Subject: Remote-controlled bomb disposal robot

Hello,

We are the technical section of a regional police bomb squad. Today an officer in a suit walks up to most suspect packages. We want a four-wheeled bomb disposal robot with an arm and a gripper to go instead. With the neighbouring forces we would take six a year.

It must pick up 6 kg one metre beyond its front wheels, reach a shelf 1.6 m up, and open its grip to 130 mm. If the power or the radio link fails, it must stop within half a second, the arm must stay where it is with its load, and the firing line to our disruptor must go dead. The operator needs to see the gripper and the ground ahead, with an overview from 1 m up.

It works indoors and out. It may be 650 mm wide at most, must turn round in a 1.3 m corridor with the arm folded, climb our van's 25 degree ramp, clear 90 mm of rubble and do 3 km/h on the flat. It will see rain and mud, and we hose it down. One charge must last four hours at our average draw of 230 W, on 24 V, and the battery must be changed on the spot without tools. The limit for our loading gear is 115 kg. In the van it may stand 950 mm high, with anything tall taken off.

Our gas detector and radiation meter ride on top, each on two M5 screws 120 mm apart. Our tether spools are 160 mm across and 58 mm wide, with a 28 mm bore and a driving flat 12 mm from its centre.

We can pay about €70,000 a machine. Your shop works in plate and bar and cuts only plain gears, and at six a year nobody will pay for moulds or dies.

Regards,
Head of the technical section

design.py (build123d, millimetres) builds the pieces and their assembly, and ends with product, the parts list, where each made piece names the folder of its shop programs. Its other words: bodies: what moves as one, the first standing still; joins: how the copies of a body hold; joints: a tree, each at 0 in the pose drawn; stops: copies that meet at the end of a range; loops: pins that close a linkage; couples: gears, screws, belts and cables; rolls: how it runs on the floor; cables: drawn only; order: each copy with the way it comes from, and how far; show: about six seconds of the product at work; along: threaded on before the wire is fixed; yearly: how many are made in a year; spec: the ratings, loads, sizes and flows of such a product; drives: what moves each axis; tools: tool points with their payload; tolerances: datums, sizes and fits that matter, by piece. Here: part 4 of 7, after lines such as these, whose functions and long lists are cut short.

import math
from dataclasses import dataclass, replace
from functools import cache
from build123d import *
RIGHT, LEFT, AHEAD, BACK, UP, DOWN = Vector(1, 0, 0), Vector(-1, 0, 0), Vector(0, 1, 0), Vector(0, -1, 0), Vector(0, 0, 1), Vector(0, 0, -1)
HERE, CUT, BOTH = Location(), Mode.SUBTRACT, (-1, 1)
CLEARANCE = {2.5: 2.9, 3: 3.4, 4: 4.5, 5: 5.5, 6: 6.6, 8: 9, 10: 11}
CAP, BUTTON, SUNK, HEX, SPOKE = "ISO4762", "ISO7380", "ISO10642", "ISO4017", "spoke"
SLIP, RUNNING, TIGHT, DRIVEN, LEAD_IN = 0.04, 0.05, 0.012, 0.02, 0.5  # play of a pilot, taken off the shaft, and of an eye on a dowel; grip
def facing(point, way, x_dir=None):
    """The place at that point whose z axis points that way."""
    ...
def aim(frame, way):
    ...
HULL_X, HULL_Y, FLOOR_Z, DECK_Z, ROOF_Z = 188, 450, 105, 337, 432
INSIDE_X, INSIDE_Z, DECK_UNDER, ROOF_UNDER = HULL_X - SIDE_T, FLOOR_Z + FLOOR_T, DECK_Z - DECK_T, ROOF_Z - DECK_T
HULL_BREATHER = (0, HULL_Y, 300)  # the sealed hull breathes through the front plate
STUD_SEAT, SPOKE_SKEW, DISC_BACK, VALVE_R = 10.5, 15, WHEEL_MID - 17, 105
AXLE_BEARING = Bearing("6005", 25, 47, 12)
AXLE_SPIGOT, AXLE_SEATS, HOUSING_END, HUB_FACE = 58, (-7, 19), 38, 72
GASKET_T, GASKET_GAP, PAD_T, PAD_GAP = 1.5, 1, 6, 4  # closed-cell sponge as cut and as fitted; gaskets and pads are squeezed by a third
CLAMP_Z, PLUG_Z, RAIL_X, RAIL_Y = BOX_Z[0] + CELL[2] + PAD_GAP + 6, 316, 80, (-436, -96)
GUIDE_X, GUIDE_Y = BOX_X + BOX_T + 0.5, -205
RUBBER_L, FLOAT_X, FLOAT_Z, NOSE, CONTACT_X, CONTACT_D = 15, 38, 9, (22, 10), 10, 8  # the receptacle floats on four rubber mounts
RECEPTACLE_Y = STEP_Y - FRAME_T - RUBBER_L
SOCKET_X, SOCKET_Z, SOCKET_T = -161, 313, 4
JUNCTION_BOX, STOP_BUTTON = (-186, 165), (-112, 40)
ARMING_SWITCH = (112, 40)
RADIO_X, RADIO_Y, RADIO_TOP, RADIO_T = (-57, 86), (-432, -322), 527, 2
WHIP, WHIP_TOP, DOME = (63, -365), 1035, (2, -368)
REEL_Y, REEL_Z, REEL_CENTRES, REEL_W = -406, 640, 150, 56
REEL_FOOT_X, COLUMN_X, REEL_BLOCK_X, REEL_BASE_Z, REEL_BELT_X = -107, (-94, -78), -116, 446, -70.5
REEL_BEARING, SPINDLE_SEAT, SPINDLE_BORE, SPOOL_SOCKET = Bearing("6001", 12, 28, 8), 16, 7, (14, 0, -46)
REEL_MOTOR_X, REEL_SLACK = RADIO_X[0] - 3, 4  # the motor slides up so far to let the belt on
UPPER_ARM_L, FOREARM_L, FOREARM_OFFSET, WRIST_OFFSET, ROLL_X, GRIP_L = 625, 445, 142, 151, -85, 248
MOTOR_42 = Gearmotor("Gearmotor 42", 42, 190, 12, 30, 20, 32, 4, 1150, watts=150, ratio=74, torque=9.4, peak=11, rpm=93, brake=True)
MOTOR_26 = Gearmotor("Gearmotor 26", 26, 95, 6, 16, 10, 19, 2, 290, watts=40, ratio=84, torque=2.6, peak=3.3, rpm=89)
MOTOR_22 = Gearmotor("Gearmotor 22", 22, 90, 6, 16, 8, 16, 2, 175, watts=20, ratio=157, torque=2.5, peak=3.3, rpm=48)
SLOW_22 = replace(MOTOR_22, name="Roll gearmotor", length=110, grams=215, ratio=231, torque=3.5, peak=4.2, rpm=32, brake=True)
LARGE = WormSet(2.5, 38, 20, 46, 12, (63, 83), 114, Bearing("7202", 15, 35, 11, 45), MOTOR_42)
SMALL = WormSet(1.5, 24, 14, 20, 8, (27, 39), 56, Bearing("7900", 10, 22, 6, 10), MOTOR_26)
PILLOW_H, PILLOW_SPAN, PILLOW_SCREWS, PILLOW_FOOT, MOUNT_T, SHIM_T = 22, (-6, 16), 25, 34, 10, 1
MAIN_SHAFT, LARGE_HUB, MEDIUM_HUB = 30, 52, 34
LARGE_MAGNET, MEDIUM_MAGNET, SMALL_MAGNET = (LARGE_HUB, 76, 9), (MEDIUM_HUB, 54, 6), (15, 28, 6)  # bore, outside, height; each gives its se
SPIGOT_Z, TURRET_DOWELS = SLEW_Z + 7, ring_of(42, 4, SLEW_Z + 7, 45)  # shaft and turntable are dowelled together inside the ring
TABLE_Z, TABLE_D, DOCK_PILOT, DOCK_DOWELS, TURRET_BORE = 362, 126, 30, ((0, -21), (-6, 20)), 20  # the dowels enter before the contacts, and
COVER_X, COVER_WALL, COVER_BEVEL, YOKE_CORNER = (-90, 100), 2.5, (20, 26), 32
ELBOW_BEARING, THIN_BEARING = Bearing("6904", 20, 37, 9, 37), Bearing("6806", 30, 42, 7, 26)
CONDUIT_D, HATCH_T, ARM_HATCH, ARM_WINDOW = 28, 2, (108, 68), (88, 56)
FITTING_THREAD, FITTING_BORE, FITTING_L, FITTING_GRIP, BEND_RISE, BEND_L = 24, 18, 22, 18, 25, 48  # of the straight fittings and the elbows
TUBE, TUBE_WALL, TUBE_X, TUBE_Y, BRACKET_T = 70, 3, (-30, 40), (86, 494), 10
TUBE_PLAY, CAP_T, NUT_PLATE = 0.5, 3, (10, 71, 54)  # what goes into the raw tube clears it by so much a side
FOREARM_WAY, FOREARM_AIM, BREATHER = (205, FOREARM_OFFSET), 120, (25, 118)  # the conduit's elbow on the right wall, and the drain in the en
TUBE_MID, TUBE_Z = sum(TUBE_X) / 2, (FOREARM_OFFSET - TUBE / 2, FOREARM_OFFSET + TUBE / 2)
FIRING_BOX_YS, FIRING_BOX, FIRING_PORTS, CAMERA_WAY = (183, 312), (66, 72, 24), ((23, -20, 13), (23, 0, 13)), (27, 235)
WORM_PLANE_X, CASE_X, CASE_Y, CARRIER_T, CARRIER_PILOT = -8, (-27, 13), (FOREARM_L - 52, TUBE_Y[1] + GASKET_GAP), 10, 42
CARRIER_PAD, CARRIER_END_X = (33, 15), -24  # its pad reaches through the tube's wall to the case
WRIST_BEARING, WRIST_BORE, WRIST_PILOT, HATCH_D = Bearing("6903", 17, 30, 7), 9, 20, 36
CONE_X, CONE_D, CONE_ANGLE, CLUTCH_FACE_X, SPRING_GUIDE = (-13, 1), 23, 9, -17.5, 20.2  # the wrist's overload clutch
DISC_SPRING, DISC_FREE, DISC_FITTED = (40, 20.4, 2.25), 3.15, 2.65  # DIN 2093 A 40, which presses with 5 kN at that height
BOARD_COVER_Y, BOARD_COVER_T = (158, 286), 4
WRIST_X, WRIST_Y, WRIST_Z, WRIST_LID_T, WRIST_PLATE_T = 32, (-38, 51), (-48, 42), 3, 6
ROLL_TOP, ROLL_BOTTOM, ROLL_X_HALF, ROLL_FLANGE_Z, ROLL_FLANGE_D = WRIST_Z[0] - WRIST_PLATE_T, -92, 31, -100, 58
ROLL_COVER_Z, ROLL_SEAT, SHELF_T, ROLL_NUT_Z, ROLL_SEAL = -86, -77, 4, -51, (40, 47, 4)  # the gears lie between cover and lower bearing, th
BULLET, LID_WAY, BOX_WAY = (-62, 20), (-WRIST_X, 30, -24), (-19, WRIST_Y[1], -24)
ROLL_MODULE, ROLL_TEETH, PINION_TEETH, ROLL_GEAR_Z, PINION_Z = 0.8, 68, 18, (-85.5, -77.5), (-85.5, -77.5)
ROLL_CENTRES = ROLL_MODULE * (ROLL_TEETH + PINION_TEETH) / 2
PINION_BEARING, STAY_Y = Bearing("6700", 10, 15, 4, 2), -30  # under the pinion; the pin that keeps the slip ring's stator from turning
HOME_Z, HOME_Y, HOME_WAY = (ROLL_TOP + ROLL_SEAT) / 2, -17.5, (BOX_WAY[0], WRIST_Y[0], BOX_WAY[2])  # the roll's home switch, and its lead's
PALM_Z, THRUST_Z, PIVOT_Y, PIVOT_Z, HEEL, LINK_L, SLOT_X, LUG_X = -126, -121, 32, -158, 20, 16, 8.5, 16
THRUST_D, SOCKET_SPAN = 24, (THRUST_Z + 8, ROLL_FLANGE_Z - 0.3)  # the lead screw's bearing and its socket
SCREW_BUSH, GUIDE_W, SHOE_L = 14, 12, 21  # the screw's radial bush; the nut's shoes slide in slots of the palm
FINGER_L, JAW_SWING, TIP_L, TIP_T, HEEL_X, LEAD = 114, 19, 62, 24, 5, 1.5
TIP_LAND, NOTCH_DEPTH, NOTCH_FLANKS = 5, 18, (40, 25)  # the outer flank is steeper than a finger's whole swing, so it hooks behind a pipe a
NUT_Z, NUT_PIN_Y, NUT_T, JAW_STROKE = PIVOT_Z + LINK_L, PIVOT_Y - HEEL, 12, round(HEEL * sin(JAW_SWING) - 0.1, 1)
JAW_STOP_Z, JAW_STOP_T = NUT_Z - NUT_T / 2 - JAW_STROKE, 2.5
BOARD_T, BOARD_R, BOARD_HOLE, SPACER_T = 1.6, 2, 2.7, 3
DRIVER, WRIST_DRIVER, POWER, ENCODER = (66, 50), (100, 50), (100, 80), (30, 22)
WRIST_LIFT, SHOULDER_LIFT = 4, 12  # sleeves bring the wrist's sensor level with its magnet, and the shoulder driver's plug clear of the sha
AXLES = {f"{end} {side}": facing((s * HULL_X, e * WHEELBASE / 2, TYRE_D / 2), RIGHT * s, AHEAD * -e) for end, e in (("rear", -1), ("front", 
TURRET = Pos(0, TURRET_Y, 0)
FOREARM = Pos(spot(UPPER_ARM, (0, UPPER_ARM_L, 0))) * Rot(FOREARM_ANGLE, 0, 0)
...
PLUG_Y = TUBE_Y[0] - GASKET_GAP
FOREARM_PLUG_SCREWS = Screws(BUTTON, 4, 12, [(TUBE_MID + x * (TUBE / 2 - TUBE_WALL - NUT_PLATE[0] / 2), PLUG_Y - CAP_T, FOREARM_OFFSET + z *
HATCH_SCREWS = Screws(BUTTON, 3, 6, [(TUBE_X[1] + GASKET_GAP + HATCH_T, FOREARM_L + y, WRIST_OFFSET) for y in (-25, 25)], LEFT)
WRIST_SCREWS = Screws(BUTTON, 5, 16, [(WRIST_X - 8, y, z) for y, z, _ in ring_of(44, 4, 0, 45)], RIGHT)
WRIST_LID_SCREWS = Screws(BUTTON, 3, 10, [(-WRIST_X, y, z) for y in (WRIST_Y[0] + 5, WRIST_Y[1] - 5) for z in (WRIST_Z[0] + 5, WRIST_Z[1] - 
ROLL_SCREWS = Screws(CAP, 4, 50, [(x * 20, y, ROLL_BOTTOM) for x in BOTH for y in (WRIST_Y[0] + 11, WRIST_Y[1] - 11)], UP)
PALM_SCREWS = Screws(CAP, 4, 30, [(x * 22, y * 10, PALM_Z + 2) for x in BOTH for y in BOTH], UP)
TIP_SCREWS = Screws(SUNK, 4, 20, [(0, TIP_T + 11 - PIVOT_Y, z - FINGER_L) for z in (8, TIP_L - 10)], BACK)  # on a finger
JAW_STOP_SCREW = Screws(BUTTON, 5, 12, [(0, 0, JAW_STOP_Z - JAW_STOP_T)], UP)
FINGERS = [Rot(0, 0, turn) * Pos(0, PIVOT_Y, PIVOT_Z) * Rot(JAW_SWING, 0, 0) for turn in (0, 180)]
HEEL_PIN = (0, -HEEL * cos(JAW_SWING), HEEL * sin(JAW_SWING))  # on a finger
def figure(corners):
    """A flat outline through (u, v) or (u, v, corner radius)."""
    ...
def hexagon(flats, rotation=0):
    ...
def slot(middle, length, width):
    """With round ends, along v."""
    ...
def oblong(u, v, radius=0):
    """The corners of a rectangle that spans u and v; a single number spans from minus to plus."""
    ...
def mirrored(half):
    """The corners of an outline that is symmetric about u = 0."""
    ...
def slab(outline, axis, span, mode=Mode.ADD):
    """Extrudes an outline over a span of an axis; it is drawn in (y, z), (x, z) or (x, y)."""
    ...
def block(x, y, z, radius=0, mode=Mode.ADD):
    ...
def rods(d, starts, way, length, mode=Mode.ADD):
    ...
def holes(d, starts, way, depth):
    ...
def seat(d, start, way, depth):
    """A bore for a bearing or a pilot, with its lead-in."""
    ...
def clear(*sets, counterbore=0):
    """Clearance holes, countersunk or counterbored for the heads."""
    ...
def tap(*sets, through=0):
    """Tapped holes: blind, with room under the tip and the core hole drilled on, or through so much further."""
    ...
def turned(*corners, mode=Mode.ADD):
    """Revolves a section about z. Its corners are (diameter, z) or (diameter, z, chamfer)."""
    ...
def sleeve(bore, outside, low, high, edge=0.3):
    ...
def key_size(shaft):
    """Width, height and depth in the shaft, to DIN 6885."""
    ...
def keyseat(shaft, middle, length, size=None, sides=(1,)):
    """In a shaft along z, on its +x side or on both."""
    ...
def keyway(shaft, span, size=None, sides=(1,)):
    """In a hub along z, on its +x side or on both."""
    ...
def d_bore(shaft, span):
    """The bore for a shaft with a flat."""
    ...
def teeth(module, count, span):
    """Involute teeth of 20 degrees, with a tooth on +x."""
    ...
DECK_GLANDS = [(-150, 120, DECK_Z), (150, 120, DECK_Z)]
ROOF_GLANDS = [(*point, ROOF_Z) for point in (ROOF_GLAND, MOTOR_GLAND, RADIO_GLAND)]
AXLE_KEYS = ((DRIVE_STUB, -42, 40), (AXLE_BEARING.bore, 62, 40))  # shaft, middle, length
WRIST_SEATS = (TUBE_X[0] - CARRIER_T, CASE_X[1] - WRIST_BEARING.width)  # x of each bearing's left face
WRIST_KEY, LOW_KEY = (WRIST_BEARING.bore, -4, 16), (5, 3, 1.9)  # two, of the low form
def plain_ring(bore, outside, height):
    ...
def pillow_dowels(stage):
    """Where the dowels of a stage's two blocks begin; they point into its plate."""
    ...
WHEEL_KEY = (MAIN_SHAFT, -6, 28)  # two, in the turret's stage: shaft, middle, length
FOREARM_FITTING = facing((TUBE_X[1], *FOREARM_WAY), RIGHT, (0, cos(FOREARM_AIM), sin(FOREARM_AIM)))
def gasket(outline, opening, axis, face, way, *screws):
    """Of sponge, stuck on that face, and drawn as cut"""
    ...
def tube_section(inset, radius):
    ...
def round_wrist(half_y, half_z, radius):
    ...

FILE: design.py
def carrier_pad(play):
    """The outline of the carrier's pad and pilot, or of the window for them."""
    with BuildSketch(mode=Mode.PRIVATE) as sketch:
        add(figure(round_wrist(CARRIER_PAD[0] + play, CARRIER_PAD[1] + play, 6 + play)))
        with Locations((FOREARM_L, WRIST_OFFSET)):
            Circle(CARRIER_PILOT / 2 + play)
    return sketch.face()


BOARD_WINDOW = oblong((TUBE_MID - 26, TUBE_MID + 26), (BOARD_COVER_Y[0] + 12, BOARD_COVER_Y[1] - 12), 5)
BOARD_COVER_OUTLINE, CARRIER_OUTLINE, HATCH_OUTLINE = oblong((TUBE_MID - 31, TUBE_MID + 31), BOARD_COVER_Y, 5), round_wrist(48, 25, 16), round_wrist(31, 22, 12)


def make_forearm_tube():
    """Nothing fits in its raw bore, and its wall is in no bearing's stack."""
    with BuildPart() as tube:
        slab(tube_section(0, TUBE_WALL), "y", TUBE_Y)
        slab(tube_section(TUBE_WALL, 0), "y", TUBE_Y, CUT)
        slab(carrier_pad(TUBE_PLAY), "x", (TUBE_X[0], CASE_X[0]), CUT)
        holes(HATCH_D, [(TUBE_X[1], FOREARM_L, WRIST_OFFSET)], LEFT, TUBE_WALL)
        holes(FITTING_THREAD + 0.5, [FOREARM_FITTING.position], LEFT, TUBE_WALL)
        holes(12, [place.position for place in FIRING_PLACES], UP, GASKET_GAP + TUBE_WALL)
        holes(5.5, [(*CAMERA_WAY, TUBE_Z[0])], UP, TUBE_WALL)
        slab(BOARD_WINDOW, "z", (TUBE_Z[1] - TUBE_WALL, TUBE_Z[1]), CUT)
        clear(*FORK_SCREWS, CASE_SCREWS)
        tap(HATCH_SCREWS, BOARD_COVER_SCREWS, *[FIRING_SCREWS.at(place) for place in FIRING_PLACES], through=5)
    return tube.part


def make_forearm_plug():
    """It shuts the tube's upper end. Its wide holes let each nut plate find its wall"""
    with BuildPart() as plug:
        slab(tube_section(0, TUBE_WALL), "y", (PLUG_Y - CAP_T, PLUG_Y))
        holes(CLEARANCE[5], FOREARM_PLUG_SCREWS.seats, AHEAD, CAP_T)
    return plug.part


def make_fork_nut_plate():
    """The left one; an elbow bracket's screws clamp the tube's wall to it"""
    t, length, width = NUT_PLATE
    with BuildPart() as plate:
        slab(oblong((PLUG_Y, PLUG_Y + length), (FOREARM_OFFSET - width / 2, FOREARM_OFFSET + width / 2), 2), "x", (CASE_X[0], CASE_X[0] + t))
        tap(FORK_SCREWS[0], through=5)
        tap(FOREARM_PLUG_SCREWS)
    return plate.part


def make_tube_end_gasket():
    return gasket(tube_section(0, TUBE_WALL), tube_section(TUBE_WALL, 0), "y", TUBE_Y[0], -1)


def make_board_cover_gasket():
    return gasket(BOARD_COVER_OUTLINE, BOARD_WINDOW, "z", TUBE_Z[1], 1, BOARD_COVER_SCREWS)

def make_wrist_hatch_gasket():
    return gasket(HATCH_OUTLINE, Pos(FOREARM_L, WRIST_OFFSET) * Face(Wire.make_circle(HATCH_D / 2)), "x", TUBE_X[1], 1, HATCH_SCREWS)


def make_firing_box_gasket():
    width, length, _ = FIRING_BOX
    return gasket(oblong(width / 2, length / 2, 3), oblong(18, length / 2 - 4, 6), "z", -GASKET_GAP, 1, FIRING_SCREWS)


def make_carrier_gasket():
    with BuildPart() as sponge:
        add(gasket(CARRIER_OUTLINE, carrier_pad(TUBE_PLAY), "x", TUBE_X[0], -1))
        holes(8, CASE_SCREWS.seats, LEFT, GASKET_T)
    return sponge.part


def make_breather_drain():
    with BuildPart() as plug:
        turned((0, -6), (8, -6, 0.5), (8, 0), (0, 0))
        slab(hexagon(11), "z", (0, 4))
    return plug.part


def make_conduit_fitting():
    """It locks into the conduit's ribs, and seals on it and on the wall."""
    floor = FITTING_L - FITTING_GRIP
    with BuildPart() as fitting:
        turned((FITTING_BORE, -8), (FITTING_THREAD, -8, 0.8), (FITTING_THREAD, 0), (CONDUIT_D + 10, 0), (CONDUIT_D + 10, FITTING_L, 2), (CONDUIT_D, FITTING_L), (CONDUIT_D, floor), (FITTING_BORE, floor))
    return fitting.part


def make_conduit_elbow():
    """The same, with a bend toward +x."""
    corner = Vector(0, 0, BEND_RISE)
    with BuildPart() as fitting:
        turned((0, -8), (FITTING_THREAD, -8, 0.8), (FITTING_THREAD, 0), (CONDUIT_D + 8, 0), (CONDUIT_D + 8, BEND_RISE), (0, BEND_RISE))
        add(Solid.make_sphere(CONDUIT_D / 2 + 4.5, Plane(corner)))
        rods(CONDUIT_D + 6, [corner], RIGHT, BEND_L - 20)
        rods(CONDUIT_D + 10, [corner + RIGHT * (BEND_L - 20)], RIGHT, 20)
        holes(FITTING_BORE, [(0, 0, -8)], UP, 12)
        holes(CONDUIT_D - 1, [corner], DOWN, BEND_RISE - 4)
        add(Solid.make_sphere(CONDUIT_D / 2 + 1.5, Plane(corner)), mode=CUT)
        holes(CONDUIT_D, [corner], RIGHT, BEND_L)
    return fitting.part


def make_firing_box():
    width, length, height = FIRING_BOX
    with BuildPart() as box:
        block(width / 2, length / 2, (0, 3), 3)
        block(23, length / 2, (0, height), 3)
        block(18, length / 2 - 3, (0, height - 3), 6, CUT)
        holes(10, FIRING_PORTS, LEFT, 5)
        clear(FIRING_SCREWS)
    return box.part


def make_firing_socket():
    with BuildPart() as socket:
        turned((0, -12), (10, -12, 0.6), (10, 0), (15, 0), (15, 5), (12, 6), (12, 18, 1), (5, 18), (5, 8), (0, 8))
    return socket.part


def make_blanking_plug():
    with BuildPart() as plug:
        turned((0, -5), (10, -5, 0.6), (10, 0), (14, 0), (14, 2.5, 1), (0, 2.5))
        block(0.6, 5, (1.2, 2.5), mode=CUT)
    return plug.part


def make_board_cover():
    """The wrist driver hangs from it, and lifts out with it"""
    with BuildPart() as cover:
        slab(BOARD_COVER_OUTLINE, "z", (FOREARM_DRIVER.position.Z, FOREARM_DRIVER.position.Z + BOARD_COVER_T))
        clear(BOARD_COVER_SCREWS)
        tap(board_screws(WRIST_DRIVER).at(FOREARM_DRIVER), through=5)
    return cover.part


def make_wrist_gear_case():
    """It is screwed to the tube's left wall, and touches no other"""
    left, right = [(x, FOREARM_L, WRIST_OFFSET) for x in CASE_X]
    mouth, depth = (WORM_PLANE_X, CASE_Y[0], WRIST_OFFSET - SMALL.centres), FOREARM_L + SMALL.span + SMALL.bearing.width - CASE_Y[0]
    with BuildPart() as case:
        block(CASE_X, CASE_Y, (TUBE_Z[0] + TUBE_WALL + TUBE_PLAY, TUBE_Z[1] - TUBE_WALL - TUBE_PLAY))
        holes(26.5, [left], RIGHT, CASE_X[1] - CASE_X[0])
        seat(CARRIER_PILOT, left, RIGHT, 29)
        seat(WRIST_BEARING.seat, right, LEFT, WRIST_BEARING.width)
        holes(17, [mouth], AHEAD, CASE_Y[1] - CASE_Y[0])
        seat(SMALL.bearing.seat, mouth, AHEAD, depth)
        tap(CARRIER_SCREWS, CASE_SCREWS, MOTOR_PLATE_SCREWS, END_CAP_SCREWS, board_screws(ENCODER, WRIST_LIFT).at(WRIST_ENCODER))
    return case.part


def make_worm_retainer():
    """Faced at assembly to take the worm's end play"""
    return plain_ring(18, SMALL.bearing.outside - 0.1, SMALL.motor_at - 4 - SMALL.span - SMALL.bearing.width)


def make_small_motor_plate():
    with BuildPart() as plate:
        slab(oblong((WORM_PLANE_X - 18.5, WORM_PLANE_X + 18.5), (TUBE_Z[0] + TUBE_WALL + TUBE_PLAY, WRIST_OFFSET - 10), 3), "y", (CASE_Y[0] - 4, CASE_Y[0]))
        holes(MOTOR_26.pilot, [WRIST_MOTOR.position], AHEAD, 4)
        clear(MOTOR_PLATE_SCREWS, motor_screws(MOTOR_26, 4).at(WRIST_MOTOR))
    return plate.part


def make_wrist_bearing_carrier():
    """It seats on the gear case; its flange only squeezes a gasket onto the tube."""
    face, inner = (WRIST_SEATS[0], FOREARM_L, WRIST_OFFSET), TUBE_X[0] - GASKET_GAP
    with BuildPart() as carrier:
        slab(CARRIER_OUTLINE, "x", (WRIST_SEATS[0], inner))
        slab(round_wrist(*CARRIER_PAD, 6), "x", (inner, CASE_X[0]))
        rods(CARRIER_PILOT - SLIP, [face], RIGHT, CARRIER_END_X - WRIST_SEATS[0])
        holes(26.5, [face], RIGHT, 30)
        seat(WRIST_BEARING.seat, face, RIGHT, WRIST_BEARING.width)
        holes(8.5, CASE_SCREWS.seats, LEFT, 3)
        clear(CARRIER_SCREWS)
    return carrier.part


def make_forearm_end_cap():
    with BuildPart() as cap:
        slab(tube_section(0, TUBE_WALL), "y", (CASE_Y[1], CASE_Y[1] + CAP_T))
        holes(8, [(BREATHER[0], CASE_Y[1], BREATHER[1])], AHEAD, CAP_T)
        clear(END_CAP_SCREWS)
    return cap.part


def make_wrist_hatch():
    with BuildPart() as hatch:
        slab(HATCH_OUTLINE, "x", (TUBE_X[1] + GASKET_GAP, TUBE_X[1] + GASKET_GAP + HATCH_T))
        clear(HATCH_SCREWS)
    return hatch.part


# ---------------------------------------------------------------- Wrist and gripper, about the point where their axes cross
WRIST_AXIS = facing((-ROLL_X, 0, 0), RIGHT, DOWN)  # its z is the robot's x
ROLL_KEY, THIN_KEY, ROLL_NUT_ROOM = (MAIN_SHAFT, -85, 14), (4, 4, 2), 47
ROLL_FLANGE_TOP = ROLL_BOTTOM - 1


def make_wrist_shaft():
    d, journal, face, nut = WRIST_BEARING.bore, WRIST_BEARING.journal, ROLL_X + WRIST_X, CASE_X[1]
    magnet, end = SMALL_MAGNET[0], nut + 6 + SMALL_MAGNET[2]
    with BuildPart() as shaft:
        turned((WRIST_BORE, face - 4, 1), (WRIST_PILOT - SLIP, face - 4, LEAD_IN), (WRIST_PILOT - SLIP, face), (62, face, 0.5), (62, WRIST_SEATS[0] - 1, 0.5), (20.5, WRIST_SEATS[0] - 1), (20.5, WRIST_SEATS[0]),
               (journal, WRIST_SEATS[0]), (journal, nut - 1), (d, nut - 1), (d, nut + 5), (magnet, nut + 6), (magnet, end, 0.3), (WRIST_BORE, end, 1))
        keyseat(*WRIST_KEY, LOW_KEY, BOTH)
        tap(WRIST_SCREWS.at(WRIST_AXIS.inverse()), through=6)
    return shaft.part


def make_wrist_box():
    left = WRIST_LID_T - WRIST_X
    with BuildPart() as box:
        slab(oblong(WRIST_Y, WRIST_Z, 2), "x", (left, WRIST_X))
        slab(oblong((WRIST_Y[0] + 4, WRIST_Y[1] - 4), (WRIST_Z[0] + 7, WRIST_Z[1] - 4), 10), "x", (left, WRIST_X - 8), CUT)
        block(13, (WRIST_Y[0] + 4, WRIST_Y[1] - 4), (WRIST_Z[0], WRIST_Z[0] + 18), 9, CUT)
        holes(ROLL_NUT_ROOM, [(0, 0, WRIST_Z[0])], UP, 18)
        seat(WRIST_PILOT, (WRIST_X, 0, 0), LEFT, 8)
        holes(5.5, [BOX_WAY], BACK, 6)
        holes(5.5, [HOME_WAY], AHEAD, 6)
        clear(WRIST_SCREWS)
        tap(WRIST_LID_SCREWS)
        tap(ROLL_SCREWS, through=6)
    return box.part


def make_wrist_lid():
    with BuildPart() as lid:
        slab(oblong(WRIST_Y, WRIST_Z, 2), "x", (-WRIST_X, WRIST_LID_T - WRIST_X))
        holes(5.5, [LID_WAY], RIGHT, WRIST_LID_T)
        clear(WRIST_LID_SCREWS)
    return lid.part


def make_wrist_plate():
    (back, front), (x, y) = WRIST_Y, BULLET
    with BuildPart() as plate:
        slab([(WRIST_X, back, 3), (WRIST_X, front, 3), (-WRIST_X - 4, front, 3), (x - 14, y + 14, 10), (x - 14, y - 14, 10), (-WRIST_X - 6, y - 24, 8), (-WRIST_X - 6, back, 3)], "z", (ROLL_TOP, WRIST_Z[0]))
        holes(ROLL_NUT_ROOM, [(0, 0, ROLL_TOP)], UP, WRIST_PLATE_T)
        slab(slot(ROLL_CENTRES / 2, ROLL_CENTRES + SLOW_22.d + 1, SLOW_22.d + 1), "z", (ROLL_TOP, WRIST_Z[0]), CUT)
        holes(10, [(x, y, ROLL_TOP)], UP, WRIST_PLATE_T)
        holes(6 - DRIVEN, [(0, STAY_Y, ROLL_TOP)], UP, WRIST_PLATE_T)
        clear(ROLL_SCREWS)
    return plate.part


def make_bullet_camera():
    """It hangs from z = 0 by its M10 tail."""
    with BuildPart() as camera:
        turned((0, 16), (10, 16, 0.6), (10, 0), (26, 0, 1), (26, -9), (23, -9), (23, -62), (25, -62), (25, -74, 1), (19, -74), (19, -71), (0, -71))
    return camera.part


ROLL_OUTLINE = oblong(ROLL_X_HALF, (WRIST_Y[0] + 3, WRIST_Y[1] - 2), 8)


def make_roll_housing():
    d, width = THIN_BEARING.seat, THIN_BEARING.width
    with BuildPart() as housing:
        slab(ROLL_OUTLINE, "z", (ROLL_COVER_Z, ROLL_TOP))
        holes(38, [(0, 0, ROLL_TOP)], DOWN, ROLL_TOP - ROLL_COVER_Z)
        holes(ROLL_MODULE * (ROLL_TEETH + 2) + 2, [(0, 0, ROLL_COVER_Z)], UP, ROLL_SEAT - ROLL_COVER_Z)
        block(14, (ROLL_CENTRES - 12, ROLL_CENTRES + 12), (ROLL_COVER_Z, ROLL_SEAT), 11, CUT)
        seat(d, (0, 0, ROLL_SEAT), UP, width)
        seat(d, (0, 0, ROLL_TOP), DOWN, width)
        holes(SLOW_22.d + 1, [ROLL_MOTOR.position], UP, ROLL_TOP - ROLL_SEAT)
        holes(SLOW_22.pilot, [ROLL_MOTOR.position], DOWN, SHELF_T)
        holes(5, [(0, HOME_Y, HOME_Z)], BACK, 20)
        clear(ROLL_SCREWS, motor_screws(SLOW_22, SHELF_T).at(ROLL_MOTOR))
    return housing.part


def make_roll_cover():
    """It shuts the gears in, on sealant, and carries the shaft's seal and the pinion's bearing"""
    _, outside, width = ROLL_SEAL
    with BuildPart() as cover:
        slab(ROLL_OUTLINE, "z", (ROLL_BOTTOM, ROLL_COVER_Z))
        holes(outside - 4, [(0, 0, ROLL_BOTTOM)], UP, ROLL_COVER_Z - ROLL_BOTTOM)
        seat(outside, (0, 0, ROLL_COVER_Z), DOWN, width)
        holes(PINION_BEARING.seat, [(0, ROLL_CENTRES, ROLL_COVER_Z)], DOWN, PINION_BEARING.width)
        holes(13, [(0, ROLL_CENTRES, ROLL_COVER_Z)], DOWN, PINION_BEARING.width + 0.5)
        clear(ROLL_SCREWS)
    return cover.part


def make_roll_seal():
    """Drawn as fitted: its rubber rim and its lip are 0.3 and 1 mm tighter when free"""
    bore, outside, width = ROLL_SEAL
    with BuildPart() as seal:
        turned((bore, 1.5), (bore, 2.5), (bore + 1, width), (outside - 3, width), (outside - 3, 1.5), (outside - 2, 1.5), (outside - 2, width), (outside, width), (outside, 0), (bore + 1, 0))
    return seal.part


def make_roll_shaft():
    """The jaws' motor stands inside it"""
    top, floor, d = ROLL_NUT_Z + 8, GRIP_MOTOR.position.Z, THIN_BEARING.journal
    with BuildPart() as shaft:
        turned((MOTOR_22.pilot, ROLL_FLANGE_Z), (ROLL_FLANGE_D - SLIP, ROLL_FLANGE_Z, LEAD_IN), (ROLL_FLANGE_D - SLIP, ROLL_FLANGE_TOP, 0.3), (d, ROLL_FLANGE_TOP),
               (d, ROLL_TOP), (MAIN_SHAFT, ROLL_TOP), (MAIN_SHAFT, top, 1), (23, top, LEAD_IN), (23, floor), (MOTOR_22.pilot, floor))
        keyseat(*ROLL_KEY, THIN_KEY)
        clear(motor_screws(MOTOR_22, 4).at(GRIP_MOTOR))
        tap(PALM_SCREWS, through=3)
    return shaft.part


def make_roll_spacer():
    """The home switch finds the hole in it"""
    height = ROLL_TOP - ROLL_SEAT - 2 * THIN_BEARING.width
    with BuildPart() as ring:
        sleeve(MAIN_SHAFT + 0.1, 33.5, 0, height, 0.2)
        holes(5.5, [(0, 0, height / 2)], BACK, 20)
    return ring.part


def make_roll_washer():
    """It lets the nut bear on the inner ring alone"""
    return plain_ring(MAIN_SHAFT + 0.1, 33.5, ROLL_NUT_Z - ROLL_TOP)


def make_home_switch():
    """Its face is at z = 0."""
    with BuildPart() as switch:
        turned((0, 0), (5, 0, 0.3), (5, 25, 0.5), (0, 25))
    return switch.part


def make_roll_ring_rotor():
    """It sits on the back of the jaws' motor, z = 0, and takes in its leads"""
    with BuildPart() as rotor:
        turned((10.05, -5), (15, -5, 0.3), (15, 3), (9, 3), (9, 18), (0, 18), (0, 0), (10.05, 0))
    return rotor.part


def make_roll_ring_stator():
    """Its forked tab rides on a pin"""
    with BuildPart() as stator:
        block(6, (STAY_Y - 2.5, -7), (3.2, 5.2), 1)
        block(3.05, (STAY_Y - 5, STAY_Y + 5), (3.2, 5.2), mode=CUT)
        turned((9.1, 3.2), (20, 3.2), (20, 20, 1), (0, 20), (0, 18.2), (9.1, 18.2))
    return stator.part


def make_roll_gear():
    """The seal runs on its hub"""
    high, bore = ROLL_GEAR_Z[1], THIN_BEARING.journal + SLIP
    with BuildPart() as gear:
        teeth(ROLL_MODULE, ROLL_TEETH, ROLL_GEAR_Z)
        holes(MAIN_SHAFT + 2, [(0, 0, high)], DOWN, 12)
        turned((bore, ROLL_FLANGE_TOP, LEAD_IN), (ROLL_SEAL[0], ROLL_FLANGE_TOP, LEAD_IN), (ROLL_SEAL[0], high), (33.5, high), (33.5, ROLL_SEAT), (bore, ROLL_SEAT, 0.3))
        keyway(MAIN_SHAFT, (ROLL_FLANGE_TOP, ROLL_SEAT), THIN_KEY)
    return gear.part


def make_roll_pinion():
    """Its hub runs in a bearing of its own, which takes most of the tooth force off the gearhead"""
    end = ROLL_COVER_Z - PINION_BEARING.width
    with BuildPart() as pinion:
        teeth(ROLL_MODULE, PINION_TEETH, PINION_Z)
        turned((0, end), (PINION_BEARING.bonded, end, 0.3), (PINION_BEARING.bonded, ROLL_COVER_Z), (11.2, ROLL_COVER_Z), (11.2, PINION_Z[0]), (0, PINION_Z[0]))
        d_bore(MOTOR_22.shaft + SLIP, (end, PINION_Z[1]))
    return pinion.part


PIVOTS = [(-LUG_X, y * PIVOT_Y, PIVOT_Z) for y in BOTH]


def make_palm():
    top = ROLL_FLANGE_Z + 1.5
    with BuildPart() as palm:
        slab(mirrored([(LUG_X, -46, 2), (33, -26, 4), (33, 26, 4), (LUG_X, 46, 2)]), "z", (PALM_Z, top))
        for s in BOTH:
            block(tuple(sorted((s * SLOT_X, s * LUG_X))), PIVOT_Y + 10, (PIVOT_Z - 10, PALM_Z), 2)
        holes(ROLL_FLANGE_D, [(0, 0, top)], DOWN, top - ROLL_FLANGE_Z)
        seat(THRUST_D, (0, 0, ROLL_FLANGE_Z), DOWN, ROLL_FLANGE_Z - THRUST_Z)
        holes(SCREW_BUSH, [(0, 0, top)], DOWN, top - PALM_Z)
        block(LUG_X, (GUIDE_W + RUNNING) / 2, (PIVOT_Z - 10, PALM_Z), mode=CUT)
        holes(6 - DRIVEN, PIVOTS, RIGHT, 2 * LUG_X)
        clear(PALM_SCREWS, counterbore=2)
    return palm.part


def make_lead_screw():
    """M10, with a D socket for the motor's shaft. It runs in a bush, grips against the thrust bearing, and opens against the roll shaft's flange"""
    top, collar, end = SOCKET_SPAN[1], THRUST_Z + 9, JAW_STOP_Z
    with BuildPart() as screw:
        turned((0, end), (10, end, 0.6), (10, collar), (22, collar, 0.3), (22, collar + 4, 0.3), (14, collar + 4), (14, top, 0.5), (0, top))
        d_bore(MOTOR_22.shaft + SLIP, SOCKET_SPAN)
        holes(4.8, [(0, 0, top)], DOWN, top - collar + 3)
        tap(JAW_STOP_SCREW)
    return screw.part


def make_screw_bush():
    return plain_ring(10 + SLIP, SCREW_BUSH + 0.03, THRUST_Z - PALM_Z)


def make_stop_washer():
    """The nut runs onto it when the jaws are open, which also gives them their zero"""
    with BuildPart() as washer:
        rods(12, [(0, 0, 0)], UP, JAW_STOP_T)
        holes(CLEARANCE[5], [(0, 0, 0)], UP, JAW_STOP_T)
    return washer.part


def make_lead_nut():
    """About its middle. It is a crosshead: its two shoes take the moment of a load on one finger, so that the screw only pulls"""
    with BuildPart() as nut:
        block(HEEL_X, NUT_PIN_Y + 5, NUT_T / 2, 1)
        block(LUG_X - 1, GUIDE_W / 2, (NUT_T / 2 - SHOE_L, NUT_T / 2), 0.5)
        block(SLOT_X + 0.2, GUIDE_W / 2, (NUT_T / 2 - SHOE_L, -NUT_T / 2), mode=CUT)
        holes(6.4, [(x * (HEEL_X + 2.2), y * (GUIDE_W / 2 + 2.2), NUT_T / 2) for x in BOTH for y in BOTH], DOWN, SHOE_L)  # the cutter's room in the corners
        holes(10, [(0, 0, -NUT_T / 2)], UP, NUT_T)
        holes(5 - DRIVEN, [(-HEEL_X, y * NUT_PIN_Y, 0) for y in BOTH], RIGHT, 2 * HEEL_X)
    return nut.part


def make_jaw_link():
    """From its eye on the nut down to the finger's heel"""
    with BuildPart() as link:
        slab(slot(-LINK_L / 2, LINK_L + 10, 10), "x", 1.5)
        holes(5 + RUNNING, [(-1.5, 0, 0), (-1.5, 0, -LINK_L)], RIGHT, 3)
    return link.part


def make_finger():
    """About its pivot, as it stands when the jaws are shut"""
    half, jaw, (_, y, z) = SLOT_X - 0.2, TIP_T - PIVOT_Y, HEEL_PIN
    with BuildPart() as finger:
        slab([(9, 8, 8.5), (y - 5.5, z + 6, 5), (y - 5.5, z - 5, 5), (jaw, -9, 7), (jaw, -FINGER_L), (jaw + 11, -FINGER_L, 3), (jaw + 11, TIP_L - FINGER_L, 30), (9, -24, 30)], "x", half)
        for s in BOTH:
            slab(oblong((-30, -9.5), (-12, 20)), "x", (s * HEEL_X, s * half), CUT)
        holes(6 + RUNNING, [(-half, 0, 0)], RIGHT, 2 * half)
        holes(5 - DRIVEN, [(-half, y, z)], RIGHT, 2 * half)
        clear(TIP_SCREWS)
    return finger.part


def make_finger_tip():
    """A hooked jaw with a V notch, drawn in place on its finger. Round things lie in it on four lines, and need no friction"""
    face, back, end, top = -PIVOT_Y, TIP_T - PIVOT_Y, -FINGER_L, TIP_L - FINGER_L
    outer, inner = [math.tan(math.radians(angle)) for angle in NOTCH_FLANKS]
    apex = end + TIP_LAND + NOTCH_DEPTH / outer
    with BuildPart() as tip:
        slab([(back, end), (back, top), (face + NOTCH_DEPTH - (top - apex) * inner, top, 1), (face + NOTCH_DEPTH, apex, 6), (face, end + TIP_LAND, 1), (face, end, 1)], "x", 10)
        tap(TIP_SCREWS)
    return tip.part


# ---------------------------------------------------------------- Standard parts
def screw(kind, size, length):
    head, height = {CAP: ({2.5: 4.5, 3: 5.5, 4: 7, 5: 8.5, 6: 10, 8: 13}, size), BUTTON: ({3: 5.7, 4: 7.6, 5: 9.5, 6: 10.5}, 0.55 * size), HEX: ({5: 8, 8: 13}, {5: 3.5, 8: 5.3}.get(size)),
                    SUNK: ({size: 2.24 * size}, 0), SPOKE: ({4: 6.5}, 2)}[kind]
    d, shank = head[size], [(0, -length), (size, -length, 0.1 * size)]
    with BuildPart() as bolt:
        if kind == SUNK:
            turned(*shank, (size, (size - d) / 2), (d, 0), (0, 0))
        elif kind == HEX:
            turned(*shank, (size, 0), (0, 0))
            slab(hexagon(d), "z", (0, height))
        else:
            turned(*shank, (size, 0), (d, 0), *([(d, height, 0.1 * size)] if kind == CAP else [(d, 0.25 * height), (0.75 * d, 0.75 * height), (0.45 * d, height)]), (0, height))
        if kind != HEX:
            slab(hexagon((0.8 if kind == CAP else 0.62) * size), "z", (height - 0.42 * size, height), CUT)
    return bolt.part


def pin(d, length):
    with BuildPart() as dowel:
        turned((0, 0), (d, 0, 0.1 * d), (d, length, 0.1 * d), (0, length))
    return dowel.part


def make_wheel_stud():
    with BuildPart() as stud:
        turned((0, -3), (15, -3, 1), (15, 0), (STUD_SEAT + 0.04, 0), (STUD_SEAT + 0.04, 10), (10, 11), (10, 30, 0.6), (0, 30))
    return stud.part


def hexagon_nut(d, flats, height):
    slab(hexagon(flats), "z", (0, height))
    holes(d, [(0, 0, 0)], UP, height)


def make_dome_nut():
    with BuildPart() as nut:
        hexagon_nut(10, 16, 8)
        revolve(Plane.XZ * figure([(5, 8), (7.6, 8), (7.6, 20, 7.4), (0, 20), (0, 12), (5, 12)]), Axis.Z)
    return nut.part


def thin_nut(d, flats, height):
    with BuildPart() as nut:
        hexagon_nut(d, flats, height)
    return nut.part


def make_cable_gland():
    """M12 x 1.5."""
    with BuildPart() as gland:
        turned((7, -8), (12, -8), (12, 0), (17, 0), (17, 3.5), (12, 3.5), (12, 5.5), (16.7, 5.5), (16.7, 17), (12, 22), (7, 22))
    return gland.part


def make_insert():
    with BuildPart() as insert:
        sleeve(4, 5, -8, 0, 0.1)
    return insert.part


def grommet(hole, bore):
    with BuildPart() as bush:
        turned((bore, -4), (hole + 0.05, -4, 0.5), (hole + 0.05, 0), (hole + 3, 0), (hole + 3, 1.5, 0.6), (bore, 1.5))
    return bush.part


def make_rubber_mount():
    with BuildPart() as mount:
        turned((4, 0), (15, 0), (15, RUBBER_L), (4, RUBBER_L), (4, RUBBER_L - 6), (0, RUBBER_L - 6), (0, 6), (4, 6))
    return mount.part


# ---------------------------------------------------------------- The plan of assembly
places, bodies, joins, fasteners = {}, {"platform": []}, [], {}


class Bench:
    """Pieces that are put together in one frame, a step at a time."""

    def __init__(self, name, body, frame=HERE):
        self.name, self.body, self.frame, self.steps = name, body, frame, []

    def copy(self, piece, place=HERE, body=None):
        places.setdefault(piece, []).append(self.frame * place)
        bodies.setdefault(body or self.body, []).append(name := f"{piece}-{len(places[piece])}")
        return name

    def step(self, names, way, travel, **words):
        self.steps.append({"put": names, **({"from": aim(self.frame, way), "travel": travel} if self.steps and not words.keys() & {"in_place", "path"} else {}), **words})
        return names[0]

    def put(self, piece, *where, way=UP, travel=60, body=None, fast=None, **words):
        """fast: the copy that it is joined to, and how."""
        names = [self.copy(piece, place, body) for place in where or [HERE]]
        if fast:
            joins.extend([name, *fast] for name in names)
        return self.step(names, way, travel, **words)

    def screw(self, *sets, body=None):
        """Every screw and shaft nut goes in with medium thread locker, which also seals the hull's through holes."""
        for screws in sets:
            fasteners[screws.name] = screws
            self.put(screws.name, *[facing(seat, -screws.way) for seat in screws.seats], way=-screws.way, travel=screws.length + 2, body=body)

    def bearing(self, bearing, place, way, outer, inner, travel=40):
        """outer, inner: the body of each ring, and the copy that it is pressed to, if that is there yet."""
        rings = [self.copy(f"Bearing {bearing.code} {ring} ring", place, body) for ring, (body, *_) in (("outer", outer), ("inner", inner))]
        joins.extend([ring, seat_[1], "press"] for ring, seat_ in zip(rings, (outer, inner)) if len(seat_) > 1)
        self.step(rings, way, travel)
        return rings

    def key(self, shaft, middle, length, place=HERE, body=None, size=None, sides=(1,)):
        width, height, depth = size or key_size(shaft)
        for side in [place * Rot(0, 0, 90 - 90 * s) for s in sides]:
            self.put(f"Key {width}x{height}x{length}", side * Pos(shaft / 2 - depth, 0, middle), way=aim(side, RIGHT), travel=depth + 1, body=body)

    def board(self, piece, spacer, size, place, lift=0):
        screws = board_screws(size, lift)
        if lift:
            self.put(f"Spacer sleeve {lift}", *[place * Pos(x, y, -lift) for x, y, _ in screws.seats], way=aim(place, UP), travel=15)
        self.put(spacer, place, way=aim(place, UP), travel=15)
        self.put(piece, place * Pos(0, 0, SPACER_T), way=aim(place, UP), travel=15)
        self.screw(screws.at(place))

    def encoder(self, place, lift=0):
        self.board("Encoder board", "Encoder spacer", ENCODER, place, lift)

    def driver(self, place, lift=0):
        self.board("Joint driver board", "Driver spacer", DRIVER, place, lift)

    def fitting(self, piece, place, wall=COVER_WALL):
        """A conduit's fitting in a thin wall, with its nut."""
        self.put(piece, place, way=aim(place, UP), travel=12)
        self.put("Conduit nut", place * facing((0, 0, -wall), DOWN), way=aim(place, DOWN), travel=8)

    def dowels(self, stage, body):
        """Through the two pillow blocks that were put last."""
        for k, place in enumerate(pillow_dowels(stage)):
            self.put("Dowel 6x40", place, way=aim(stage, UP), travel=42, body=body, fast=(f"Pillow block-{len(places['Pillow block']) - 1 + k // 2}", "press"))

    def motor(self, motor, place, wall, rotor, turned_by=HERE, travel=40):
        """A gearmotor screwed to a wall; returns its case and its output."""
        pair = [self.copy(motor.name, place), self.copy(motor.name + " output", place * turned_by, rotor)]
        self.step(pair, aim(place, DOWN), travel)
        self.screw(motor_screws(motor, wall).at(place))
        return pair

    def fit(self, other, way, travel, **words):
        self.steps.append({"group": other.name, "steps": other.steps})
        self.steps.append({"put": ["@" + other.name], **({} if "path" in words else {"from": aim(self.frame, way), "travel": travel}), **words})


def press(*pairs):
    joins.extend([first, second, "press"] for first, second in pairs)


def wheel_turn(stage, keyway_way):
    """How far a worm wheel stands turned in its stage if its keyway points that way."""
    way = aim(stage.inverse(), keyway_way)
    return math.degrees(math.atan2(way.Y, way.X))


def worm_unit(name, size, worms, stage, fixed, turn=0, ends=2):
    """A worm with its two bearings, or with that at its driven end only, timed to a wheel that stands turned so far."""
    bench = Bench(name + " worm", fixed, stage * on_worm(worms))
    spin = Rot(0, 0, -worms.teeth * turn)
    shaft = bench.put(size + " worm", spin, body=bench.name)
    rings = [bench.bearing(worms.bearing, Pos(0, 0, z), way, (fixed,), (bench.name, shaft), 50)[0] for z, way in ((worms.span, UP), (-worms.span - worms.bearing.width, DOWN))[:ends]]
    return bench, shaft, rings, spin


robot, motors, meshes = Bench("robot", "platform"), {}, {}

# Hull. Its plates meet on a bead of sealant, which is not drawn
robot.put("Floor")
for piece in ("Rear frame", "Bulkhead", "Front plate"):
    robot.put(piece, travel=20)
robot.put("Side plate", way=RIGHT)
robot.put("Side plate", Pos(-HULL_X - INSIDE_X, 0, 0), way=LEFT)
robot.screw(*SIDE_SCREWS, FLOOR_SCREWS)
robot.put("Breather drain", facing(HULL_BREATHER, AHEAD), way=AHEAD, travel=10)
robot.put("Battery rail", HERE, Pos(-2 * RAIL_X, 0, 0), travel=340)
robot.put("Battery guide", *[Pos(0, GUIDE_Y, 0) * Rot(0, 0, turn) for turn in (0, 180)], travel=340)
robot.screw(RAIL_SCREWS, GUIDE_SCREWS)
unit = Bench("receptacle", "platform")
unit.put("Battery receptacle")
unit.put("Rubber mount", *[facing((x, RECEPTACLE_Y, z), AHEAD) for x, _, z in FLOAT_SCREWS.seats], way=AHEAD, travel=10)
unit.screw(FLOAT_SCREWS)
robot.fit(unit, UP, 140)
robot.screw(RECEPTACLE_SCREWS)
robot.put("Socket plate", way=BACK)
robot.screw(SOCKET_SCREWS)
robot.put("Tether socket", facing((SOCKET_X + 2, -HULL_Y - SOCKET_T, SOCKET_Z), BACK, RIGHT), way=BACK)

# Wheel drives
for name, axle in AXLES.items():
    wheel, unit = name + " wheel", Bench(name + " axle", "platform", axle)
    housing = unit.put("Axle housing")
    inner = unit.bearing(AXLE_BEARING, Pos(0, 0, AXLE_SEATS[0]), DOWN, ("platform", housing), (wheel,))[1]
    shaft = unit.put("Axle", way=DOWN, travel=110, body=wheel, fast=(inner, "press"))
    unit.put("Axle spacer", travel=100, body=wheel)
    unit.bearing(AXLE_BEARING, Pos(0, 0, AXLE_SEATS[1]), UP, ("platform", housing), (wheel, shaft), 80)
    unit.put("Axle seal", Pos(0, 0, HOUSING_END - 6), travel=70, fast=(housing, "press"))
    for seat_ in AXLE_KEYS:
        unit.key(*seat_, body=wheel)
    motors[wheel] = [robot.copy("Wheel gearmotor", axle), robot.copy("Wheel gearmotor output", axle, wheel)]
    robot.step(motors[wheel], UP, 300)
    robot.fit(unit, aim(axle, UP), 80)
    robot.screw(AXLE_SCREWS.at(axle))
    hub = Bench(name + " hub", wheel, axle)
    hub.put("Wheel stud", *[Pos(x, y, z - 12) for x, y, z in STUDS], way=DOWN, fast=(hub.put("Wheel hub"), "press"))
    robot.fit(hub, aim(axle, UP), 65)
    robot.put("Hub washer", axle * Pos(AXLE_END_SCREW.seats[0]) * Pos(0, 0, -4), way=aim(axle, UP), body=wheel)
    robot.screw(AXLE_END_SCREW.at(axle), body=wheel)

# Electronics
robot.put("Rubber mount", *[Pos(foot) for foot in TRAY_FEET], travel=240)
robot.screw(FOOT_UNDER_SCREWS)
tray = Bench("electronics", "platform")
tray.put("Electronics tray")

for piece, size, place in MODULES:
    tray.put(piece, place)
    tray.screw(module_screws(size).at(place))
tray.board("Power board", "Power board spacer", POWER, POWER_PLACE)
tray.driver(TURRET_DRIVER)
robot.fit(tray, UP, 240)
robot.screw(TRAY_SCREWS)

# Turret drive, on the front deck
deck = Bench("turret drive", "platform")
deck.put("Front deck")
deck.step([deck.copy("Slewing ring outer", TURRET), deck.copy("Slewing ring inner", TURRET, "turret")], UP, 30)
deck.screw(SLEW_SCREWS)
spindle = Bench("turret shaft", "turret", TURRET)
spindle.put("Dowel 6x16", *[Pos(x, y, z - 8) for x, y, z in TURRET_DOWELS], travel=10, fast=(spindle.put("Turret shaft"), "press"))
deck.fit(spindle, DOWN, 60)
table = deck.put("Turntable", TURRET, body="turret")
deck.screw(SHAFT_SCREWS.at(TURRET), TABLE_SCREWS.at(TURRET), body="turret")
deck.put("Dowel 6x20", *[TURRET * Pos(*point, TABLE_Z - 8) for point in DOCK_DOWELS], body="turret", fast=(table, "press"))
deck.put("Dock socket", TURRET, body="turret", fast=(table, "glue"))
deck.encoder(TURRET_ENCODER)
deck.key(*WHEEL_KEY, TURRET_STAGE, "turret", sides=BOTH)
geared = Bench("turret wheel", "turret", TURRET_STAGE)
wheel = geared.put("Large worm wheel")
LARGE_MAGNET_PLACE = Pos(0, 0, -LARGE.face / 2 - LARGE_MAGNET[2])
geared.put("Large ring magnet", LARGE_MAGNET_PLACE, way=DOWN, fast=(wheel, "glue"))
deck.fit(geared, DOWN, 60)
deck.put("Lock nut M30", TURRET_STAGE * Pos(0, 0, LARGE.face / 2), way=DOWN, body="turret")
unit, shaft, rings, _ = worm_unit("turret", "Large", LARGE, TURRET_STAGE, "platform")
for place, ring, way in zip(PILLOWS, rings, (UP, DOWN)):
    unit.put("Pillow block", on_worm(LARGE).inverse() * place, way=way, fast=(ring, "press"))
unit.put("Large coupling", body=unit.name)
deck.fit(unit, RIGHT, 40)
deck.screw(*TURRET_FEET)
deck.dowels(TURRET_STAGE, "platform")
deck.put("Motor shim", TURRET_MOTOR, way=DOWN, travel=50)
geared = Bench("turret motor", "platform")
geared.put("Large motor mount", TURRET_MOTOR)
motors["turret"], meshes["turret"] = geared.motor(MOTOR_42, TURRET_MOTOR, MOUNT_T, unit.name, Rot(0, 0, 180)), (LARGE, TURRET_STAGE, shaft, wheel)
deck.fit(geared, BACK, 30)
deck.screw(MOUNT_FEET.at(TURRET_MOTOR))
deck.put("Grease pan", way=DOWN)
deck.screw(SUMP_SCREWS)
deck.put("Stop button", Pos(*STOP_BUTTON, DECK_Z))
deck.screw(STOP_SCREWS)
deck.put("Arming switch", Pos(*ARMING_SWITCH, DECK_Z))
deck.put("Button nut", facing((*ARMING_SWITCH, DECK_UNDER), DOWN), way=DOWN)
deck.put("Cable gland", *[Pos(point) for point in DECK_GLANDS])
robot.fit(deck, UP, 120)
robot.screw(DECK_SCREWS)
robot.put("Hatch gasket", fast=("Front deck-1", "glue"))
robot.put("Service hatch")
robot.screw(BAY_SCREWS)

# Radio and tether reel, on the top deck
roof = Bench("top deck", "platform")
roof.put("Top deck")
roof.put("Cable gland", *[Pos(point) for point in ROOF_GLANDS])
roof.put("Radio modem", MODEM_PLACE)
roof.put("Video switch", VIDEO_PLACE, way=DOWN)
roof.screw(module_screws(MODEM).at(MODEM_PLACE), module_screws(VIDEO_SWITCH).at(VIDEO_PLACE))
roof.driver(REEL_DRIVER)
robot.fit(roof, UP, 50)
robot.screw(ROOF_SCREWS)
reel, SPINDLE = Bench("reel", "platform"), facing((0, REEL_Y, REEL_Z), RIGHT, AHEAD)
column = reel.put("Reel column")
housing = reel.put("Reel block", way=LEFT)
reel.screw(REEL_BLOCK_SCREWS)
ring = reel.bearing(REEL_BEARING, SPINDLE * Pos(0, 0, COLUMN_X[1] - REEL_BEARING.width), RIGHT, ("platform", column), ("reel spindle",))[1]
geared = Bench("spindle", "reel spindle", SPINDLE)
shaft = geared.put("Reel spindle")
driven = geared.put("Spindle pulley", Pos(0, 0, REEL_BELT_X), way=DOWN, travel=70, fast=(shaft, "glue"))
reel.fit(geared, RIGHT, 60)
press((ring, shaft))
reel.bearing(REEL_BEARING, SPINDLE * Pos(0, 0, REEL_BLOCK_X), LEFT, ("platform", housing), ("reel spindle", shaft))
reel.put("Thin nut M12", facing((REEL_BLOCK_X, REEL_Y, REEL_Z), LEFT), way=LEFT, body="reel spindle")
pair = [reel.copy("Slip ring"), reel.copy("Slip ring rotor", SPINDLE * Pos(0, 0, REEL_BLOCK_X - 8), "reel spindle")]
reel.step(pair, LEFT, 60)
joins.append([pair[1], shaft, "glue"])
reel.screw(SLIP_RING_SCREWS, COLUMN_BACK_SCREWS)
geared = Bench("reel motor", "platform")
geared.put("Reel motor bracket")
motors["reel"] = geared.motor(MOTOR_26, REEL_MOTOR, 3, "reel rotor")
driver = geared.put("Reel motor pulley", REEL_MOTOR * Pos(0, 0, REEL_MOTOR_X - REEL_BELT_X), way=LEFT, body="reel rotor", fast=(motors["reel"][1], "glue"))
reel.fit(geared, RIGHT, 40)
belts = {"reel": (driver, driven, reel.put("Reel belt", facing((REEL_BELT_X, REEL_Y, REEL_Z), RIGHT, DOWN), in_place="threaded"))}  # over the motor, with the bracket slid up
reel.screw(REEL_BRACKET_SCREWS)
reel.put("Reel cover", way=RIGHT, travel=200)
reel.screw(REEL_COVER_SCREWS)
reel.put("Spool socket", SPINDLE * facing(SPOOL_SOCKET, RIGHT), way=AHEAD, travel=10, body="reel spindle")
reel.put("Reel nut", SPINDLE * Pos(0, 0, 84), way=RIGHT, body="reel spindle")
reel.put("Reel foot", way=LEFT)
reel.screw(COLUMN_SCREWS)
reel.put("Index plunger", PLUNGER_PLACE, way=LEFT)
robot.fit(reel, UP, 40)
robot.screw(REEL_FOOT_SCREWS)
radio = Bench("radio box", "platform")
radio.put("Radio box")
for piece, point in (("Whip antenna", WHIP), ("Dome antenna", DOME)):
    radio.put(piece, Pos(*point, RADIO_TOP))
    radio.put("Thin nut M10", facing((*point, RADIO_TOP - RADIO_T), DOWN), way=DOWN)
robot.fit(radio, UP, 0, path=[UP * 25, RIGHT * 200])
robot.screw(RADIO_SCREWS)

# Gripper
jaws = Bench("jaws", "lead nut", WRIST)
nut = jaws.put("Lead nut", Pos(0, 0, NUT_Z))
for k, finger in enumerate(FINGERS):
    jaw, eye = Bench(f"finger {k + 1}", f"finger {k + 1}", WRIST * finger), Rot(0, 0, 180 * k) * Pos(0, NUT_PIN_Y, NUT_Z)
    lever = jaw.put("Finger")
    jaw.put("Finger tip", way=BACK)
    jaw.screw(TIP_SCREWS)
    jaw.put("Dowel 5x16", facing(Vector(HEEL_PIN) + LEFT * 8, RIGHT), way=RIGHT, fast=(lever, "press"))
    jaws.put("Dowel 5x16", eye * facing(LEFT * 8, RIGHT), way=RIGHT, fast=(nut, "press"))
    jaws.fit(jaw, DOWN, 20)
    for s in BOTH:
        jaws.put("Jaw link", eye * Pos(s * (HEEL_X + 1.7), 0, 0), way=aim(eye, RIGHT * s), travel=10, body=f"link {k + 1}")
gripper = Bench("gripper", "gripper", WRIST)
palm = gripper.put("Palm")
gripper.put("Screw bush", Pos(0, 0, PALM_Z), travel=35, fast=(palm, "press"))
gripper.fit(jaws, DOWN, 50)
gripper.put("Dowel 6x32", *[facing(point, RIGHT) for point in PIVOTS], way=RIGHT, fast=(palm, "press"))
gripper.step([gripper.copy("Thrust bearing seat ring", Pos(0, 0, THRUST_Z)), gripper.copy("Thrust bearing shaft ring", Pos(0, 0, THRUST_Z + 6), "lead screw")], UP, 30)
lead_screw = gripper.put("Lead screw", body="lead screw")
jaw_stop = gripper.put("Stop washer", Pos(0, 0, JAW_STOP_Z - JAW_STOP_T), way=DOWN, travel=130, body="lead screw")
gripper.screw(JAW_STOP_SCREW, body="lead screw")

# Roll unit
roll = Bench("roll unit", "wrist", WRIST)
housing = roll.put("Roll housing")
lower = roll.bearing(THIN_BEARING, Pos(0, 0, ROLL_SEAT), DOWN, ("wrist", housing), ("gripper",))[1]
PINION_TURN = 270 + (180 + 90 * ROLL_TEETH) / PINION_TEETH
motors["wrist roll"] = roll.motor(SLOW_22, ROLL_MOTOR, SHELF_T, "roll rotor", Rot(0, 0, -PINION_TURN))
pinion = roll.put("Roll pinion", Pos(0, ROLL_CENTRES, 0) * Rot(0, 0, PINION_TURN), way=DOWN, body="roll rotor", fast=(motors["wrist roll"][1], "glue"))
hollow, cover = Bench("roll shaft", "gripper", WRIST), Bench("roll cover", "wrist", WRIST)
shaft = hollow.put("Roll shaft", fast=(lower, "press"))
casing = cover.put("Roll cover")
cover.put("Roll seal", facing((0, 0, ROLL_COVER_Z - ROLL_SEAL[2]), UP), travel=10, fast=(casing, "press"))
ring = cover.bearing(PINION_BEARING, Pos(0, ROLL_CENTRES, ROLL_COVER_Z - PINION_BEARING.width), UP, ("wrist", casing), ("roll rotor",), 10)[1]
joins.append([ring, pinion, "glue"])
hollow.key(*ROLL_KEY, size=THIN_KEY)
hollow.fit(cover, UP, 60)
gear = hollow.put("Roll gear")
motors["jaws"] = hollow.motor(MOTOR_22, GRIP_MOTOR, 4, "lead screw", travel=80)
roll.fit(hollow, DOWN, 95)
roll.put("Roll spacer", Pos(0, 0, ROLL_SEAT + THIN_BEARING.width), travel=115, body="gripper")
roll.bearing(THIN_BEARING, Pos(0, 0, ROLL_TOP - THIN_BEARING.width), UP, ("wrist", housing), ("gripper", shaft), 105)
roll.put("Roll washer", Pos(0, 0, ROLL_TOP), travel=100, body="gripper")
roll.put("Lock nut M30", Pos(0, 0, ROLL_NUT_Z), travel=100, body="gripper")
plate = Bench("wrist plate", "wrist", WRIST)
plate.put("Dowel 6x60", Pos(0, STAY_Y, ROLL_TOP), fast=(plate.put("Wrist plate"), "press"))
roll.fit(plate, UP, 100)
ROLL_RING = Pos(0, 0, GRIP_MOTOR.position.Z + MOTOR_22.length)
pair = [roll.copy("Roll slip ring", ROLL_RING), roll.copy("Roll slip ring rotor", ROLL_RING, "gripper")]
roll.step(pair, UP, 60)
joins.append([pair[1], motors["jaws"][0], "glue"])
roll.put("Home switch", facing((0, HOME_Y, HOME_Z), BACK), way=BACK, travel=25)
roll.put("Thin nut M5", facing((0, WRIST_Y[0] + 3, HOME_Z), BACK), way=BACK, travel=12)

# Wrist drive, in the forearm
WRIST_SHAFT = WRIST * WRIST_AXIS
turn = wheel_turn(FOREARM * WRIST_STAGE, aim(WRIST_SHAFT, RIGHT))
cartridge = Bench("wrist drive", "forearm", FOREARM)
case = cartridge.put("Wrist gear case")
far = cartridge.bearing(SMALL.bearing, WRIST_STAGE * on_worm(SMALL, -SMALL.span - SMALL.bearing.width), BACK, ("forearm", case), ("wrist worm",), 90)[1]
cartridge.put("Clutch cone", FOREARM.inverse() * WRIST_SHAFT, way=LEFT, travel=40, body="wrist")
wheel = cartridge.put("Small worm wheel", WRIST_STAGE * Rot(0, 0, turn), way=LEFT, travel=40, body="wrist")
unit, shaft, rings, spin = worm_unit("wrist", "Small", SMALL, FOREARM * WRIST_STAGE, "forearm", turn, ends=1)
unit.put("Small coupling", spin, body=unit.name)
cartridge.fit(unit, BACK, 90, lead=SMALL.lead, at=unit.frame.position)  # the worm is screwed in through the wheel's teeth
press((rings[0], case), (far, shaft))
meshes["wrist"] = (SMALL, FOREARM * WRIST_STAGE, shaft, wheel)
cartridge.put("Worm retainer", WRIST_STAGE * on_worm(SMALL, SMALL.span + SMALL.bearing.width), way=BACK)
geared = Bench("wrist motor", "forearm", FOREARM)
geared.put("Small motor plate")
motors["wrist"] = geared.motor(MOTOR_26, WRIST_MOTOR, 4, unit.name, Rot(0, 0, 180) * spin.inverse())
cartridge.fit(geared, BACK, 30)
cartridge.screw(MOTOR_PLATE_SCREWS)
ACROSS = facing((0, FOREARM_L, WRIST_OFFSET), RIGHT)
rings = [cartridge.bearing(WRIST_BEARING, ACROSS * Pos(0, 0, WRIST_SEATS[1]), RIGHT, ("forearm", case), ("wrist",))[1]]
cartridge.encoder(WRIST_ENCODER, WRIST_LIFT)
forearm = Bench("forearm", "forearm", FOREARM)
tube = forearm.put("Forearm tube")
forearm.put("Small grommet", facing((*CAMERA_WAY, TUBE_Z[0]), DOWN), way=DOWN, fast=(tube, "press"))
forearm.fitting("Conduit elbow", FOREARM_FITTING, TUBE_WALL)
forearm.fit(cartridge, AHEAD, 210)
forearm.screw(CASE_SCREWS)
for x, way in ((CLUTCH_FACE_X, LEFT), (CLUTCH_FACE_X - 2 * DISC_FITTED, RIGHT)):  # in series, rim to rim
    forearm.put("Disc spring", facing((x, FOREARM_L, WRIST_OFFSET), way), way=LEFT, travel=20, body="wrist")
forearm.put("Carrier gasket", way=LEFT, travel=10, fast=(tube, "glue"))
carrier = forearm.put("Wrist bearing carrier", way=LEFT)
forearm.screw(CARRIER_SCREWS)
axle = Bench("wrist shaft", "wrist", WRIST_SHAFT)
shaft = axle.put("Wrist shaft", fast=(rings[0], "press"))
axle.bearing(WRIST_BEARING, Pos(0, 0, WRIST_SEATS[0]), UP, ("forearm", carrier), ("wrist", shaft), 70)
axle.put("Wrist spacer", travel=70)
axle.key(*WRIST_KEY, size=LOW_KEY, sides=BOTH)
forearm.fit(axle, LEFT, 75)
forearm.put("Lock nut M17", ACROSS * Pos(0, 0, CASE_X[1]), way=RIGHT, body="wrist")
forearm.put("Small ring magnet", ACROSS * Pos(0, 0, CASE_X[1] + 6), way=RIGHT, body="wrist", fast=(shaft, "glue"))
forearm.put("Wrist hatch gasket", way=RIGHT, travel=10, fast=(tube, "glue"))
forearm.put("Wrist hatch", way=RIGHT)
forearm.put("Tube end gasket", Pos(0, TUBE_Y[1] - TUBE_Y[0] + GASKET_T, 0), way=AHEAD, travel=10, fast=(tube, "glue"))
forearm.put("Forearm end cap", way=AHEAD)
forearm.screw(HATCH_SCREWS, END_CAP_SCREWS)
forearm.put("Breather drain", facing((BREATHER[0], CASE_Y[1] + CAP_T, BREATHER[1]), AHEAD), way=AHEAD, travel=10)
forearm.put("Board cover gasket", travel=10, fast=(tube, "glue"))
cover = Bench("wrist driver", "forearm", FOREARM)
cover.put("Board cover")
cover.board("Wrist driver board", "Wrist driver spacer", WRIST_DRIVER, FOREARM_DRIVER)
forearm.fit(cover, UP, 30)
forearm.screw(BOARD_COVER_SCREWS)
forearm.put("Tube end gasket", way=BACK, travel=10, fast=(tube, "glue"))
plug = Bench("forearm plug", "forearm", FOREARM)
plug.put("Forearm plug")
plug.put("Fork nut plate", HERE, Pos(TUBE - 2 * TUBE_WALL - NUT_PLATE[0], 0, 0), way=AHEAD, travel=10)
plug.screw(FOREARM_PLUG_SCREWS)  # left loose until the brackets are tight
forearm.fit(plug, BACK, 80)
for place, pieces in zip(FIRING_PLACES, (("Firing socket", "Blanking plug"), ("Blanking plug", "Aiming socket"))):
    forearm.put("Firing box gasket", place, way=DOWN, travel=10, fast=(tube, "glue"))
    forearm.put("Firing box", place, way=DOWN)
    forearm.screw(FIRING_SCREWS.at(place))
    for piece, port in zip(pieces, FIRING_PORTS):
        forearm.put(piece, place * facing(port, RIGHT), way=LEFT)
hand = FOREARM.inverse() * WRIST
casing = forearm.put("Wrist box", hand, way=LEFT, body="wrist")
for point, way in ((BOX_WAY, AHEAD), (HOME_WAY, BACK)):
    forearm.put("Small grommet", hand * facing(point, way), way=aim(hand, way), travel=10, body="wrist", fast=(casing, "press"))
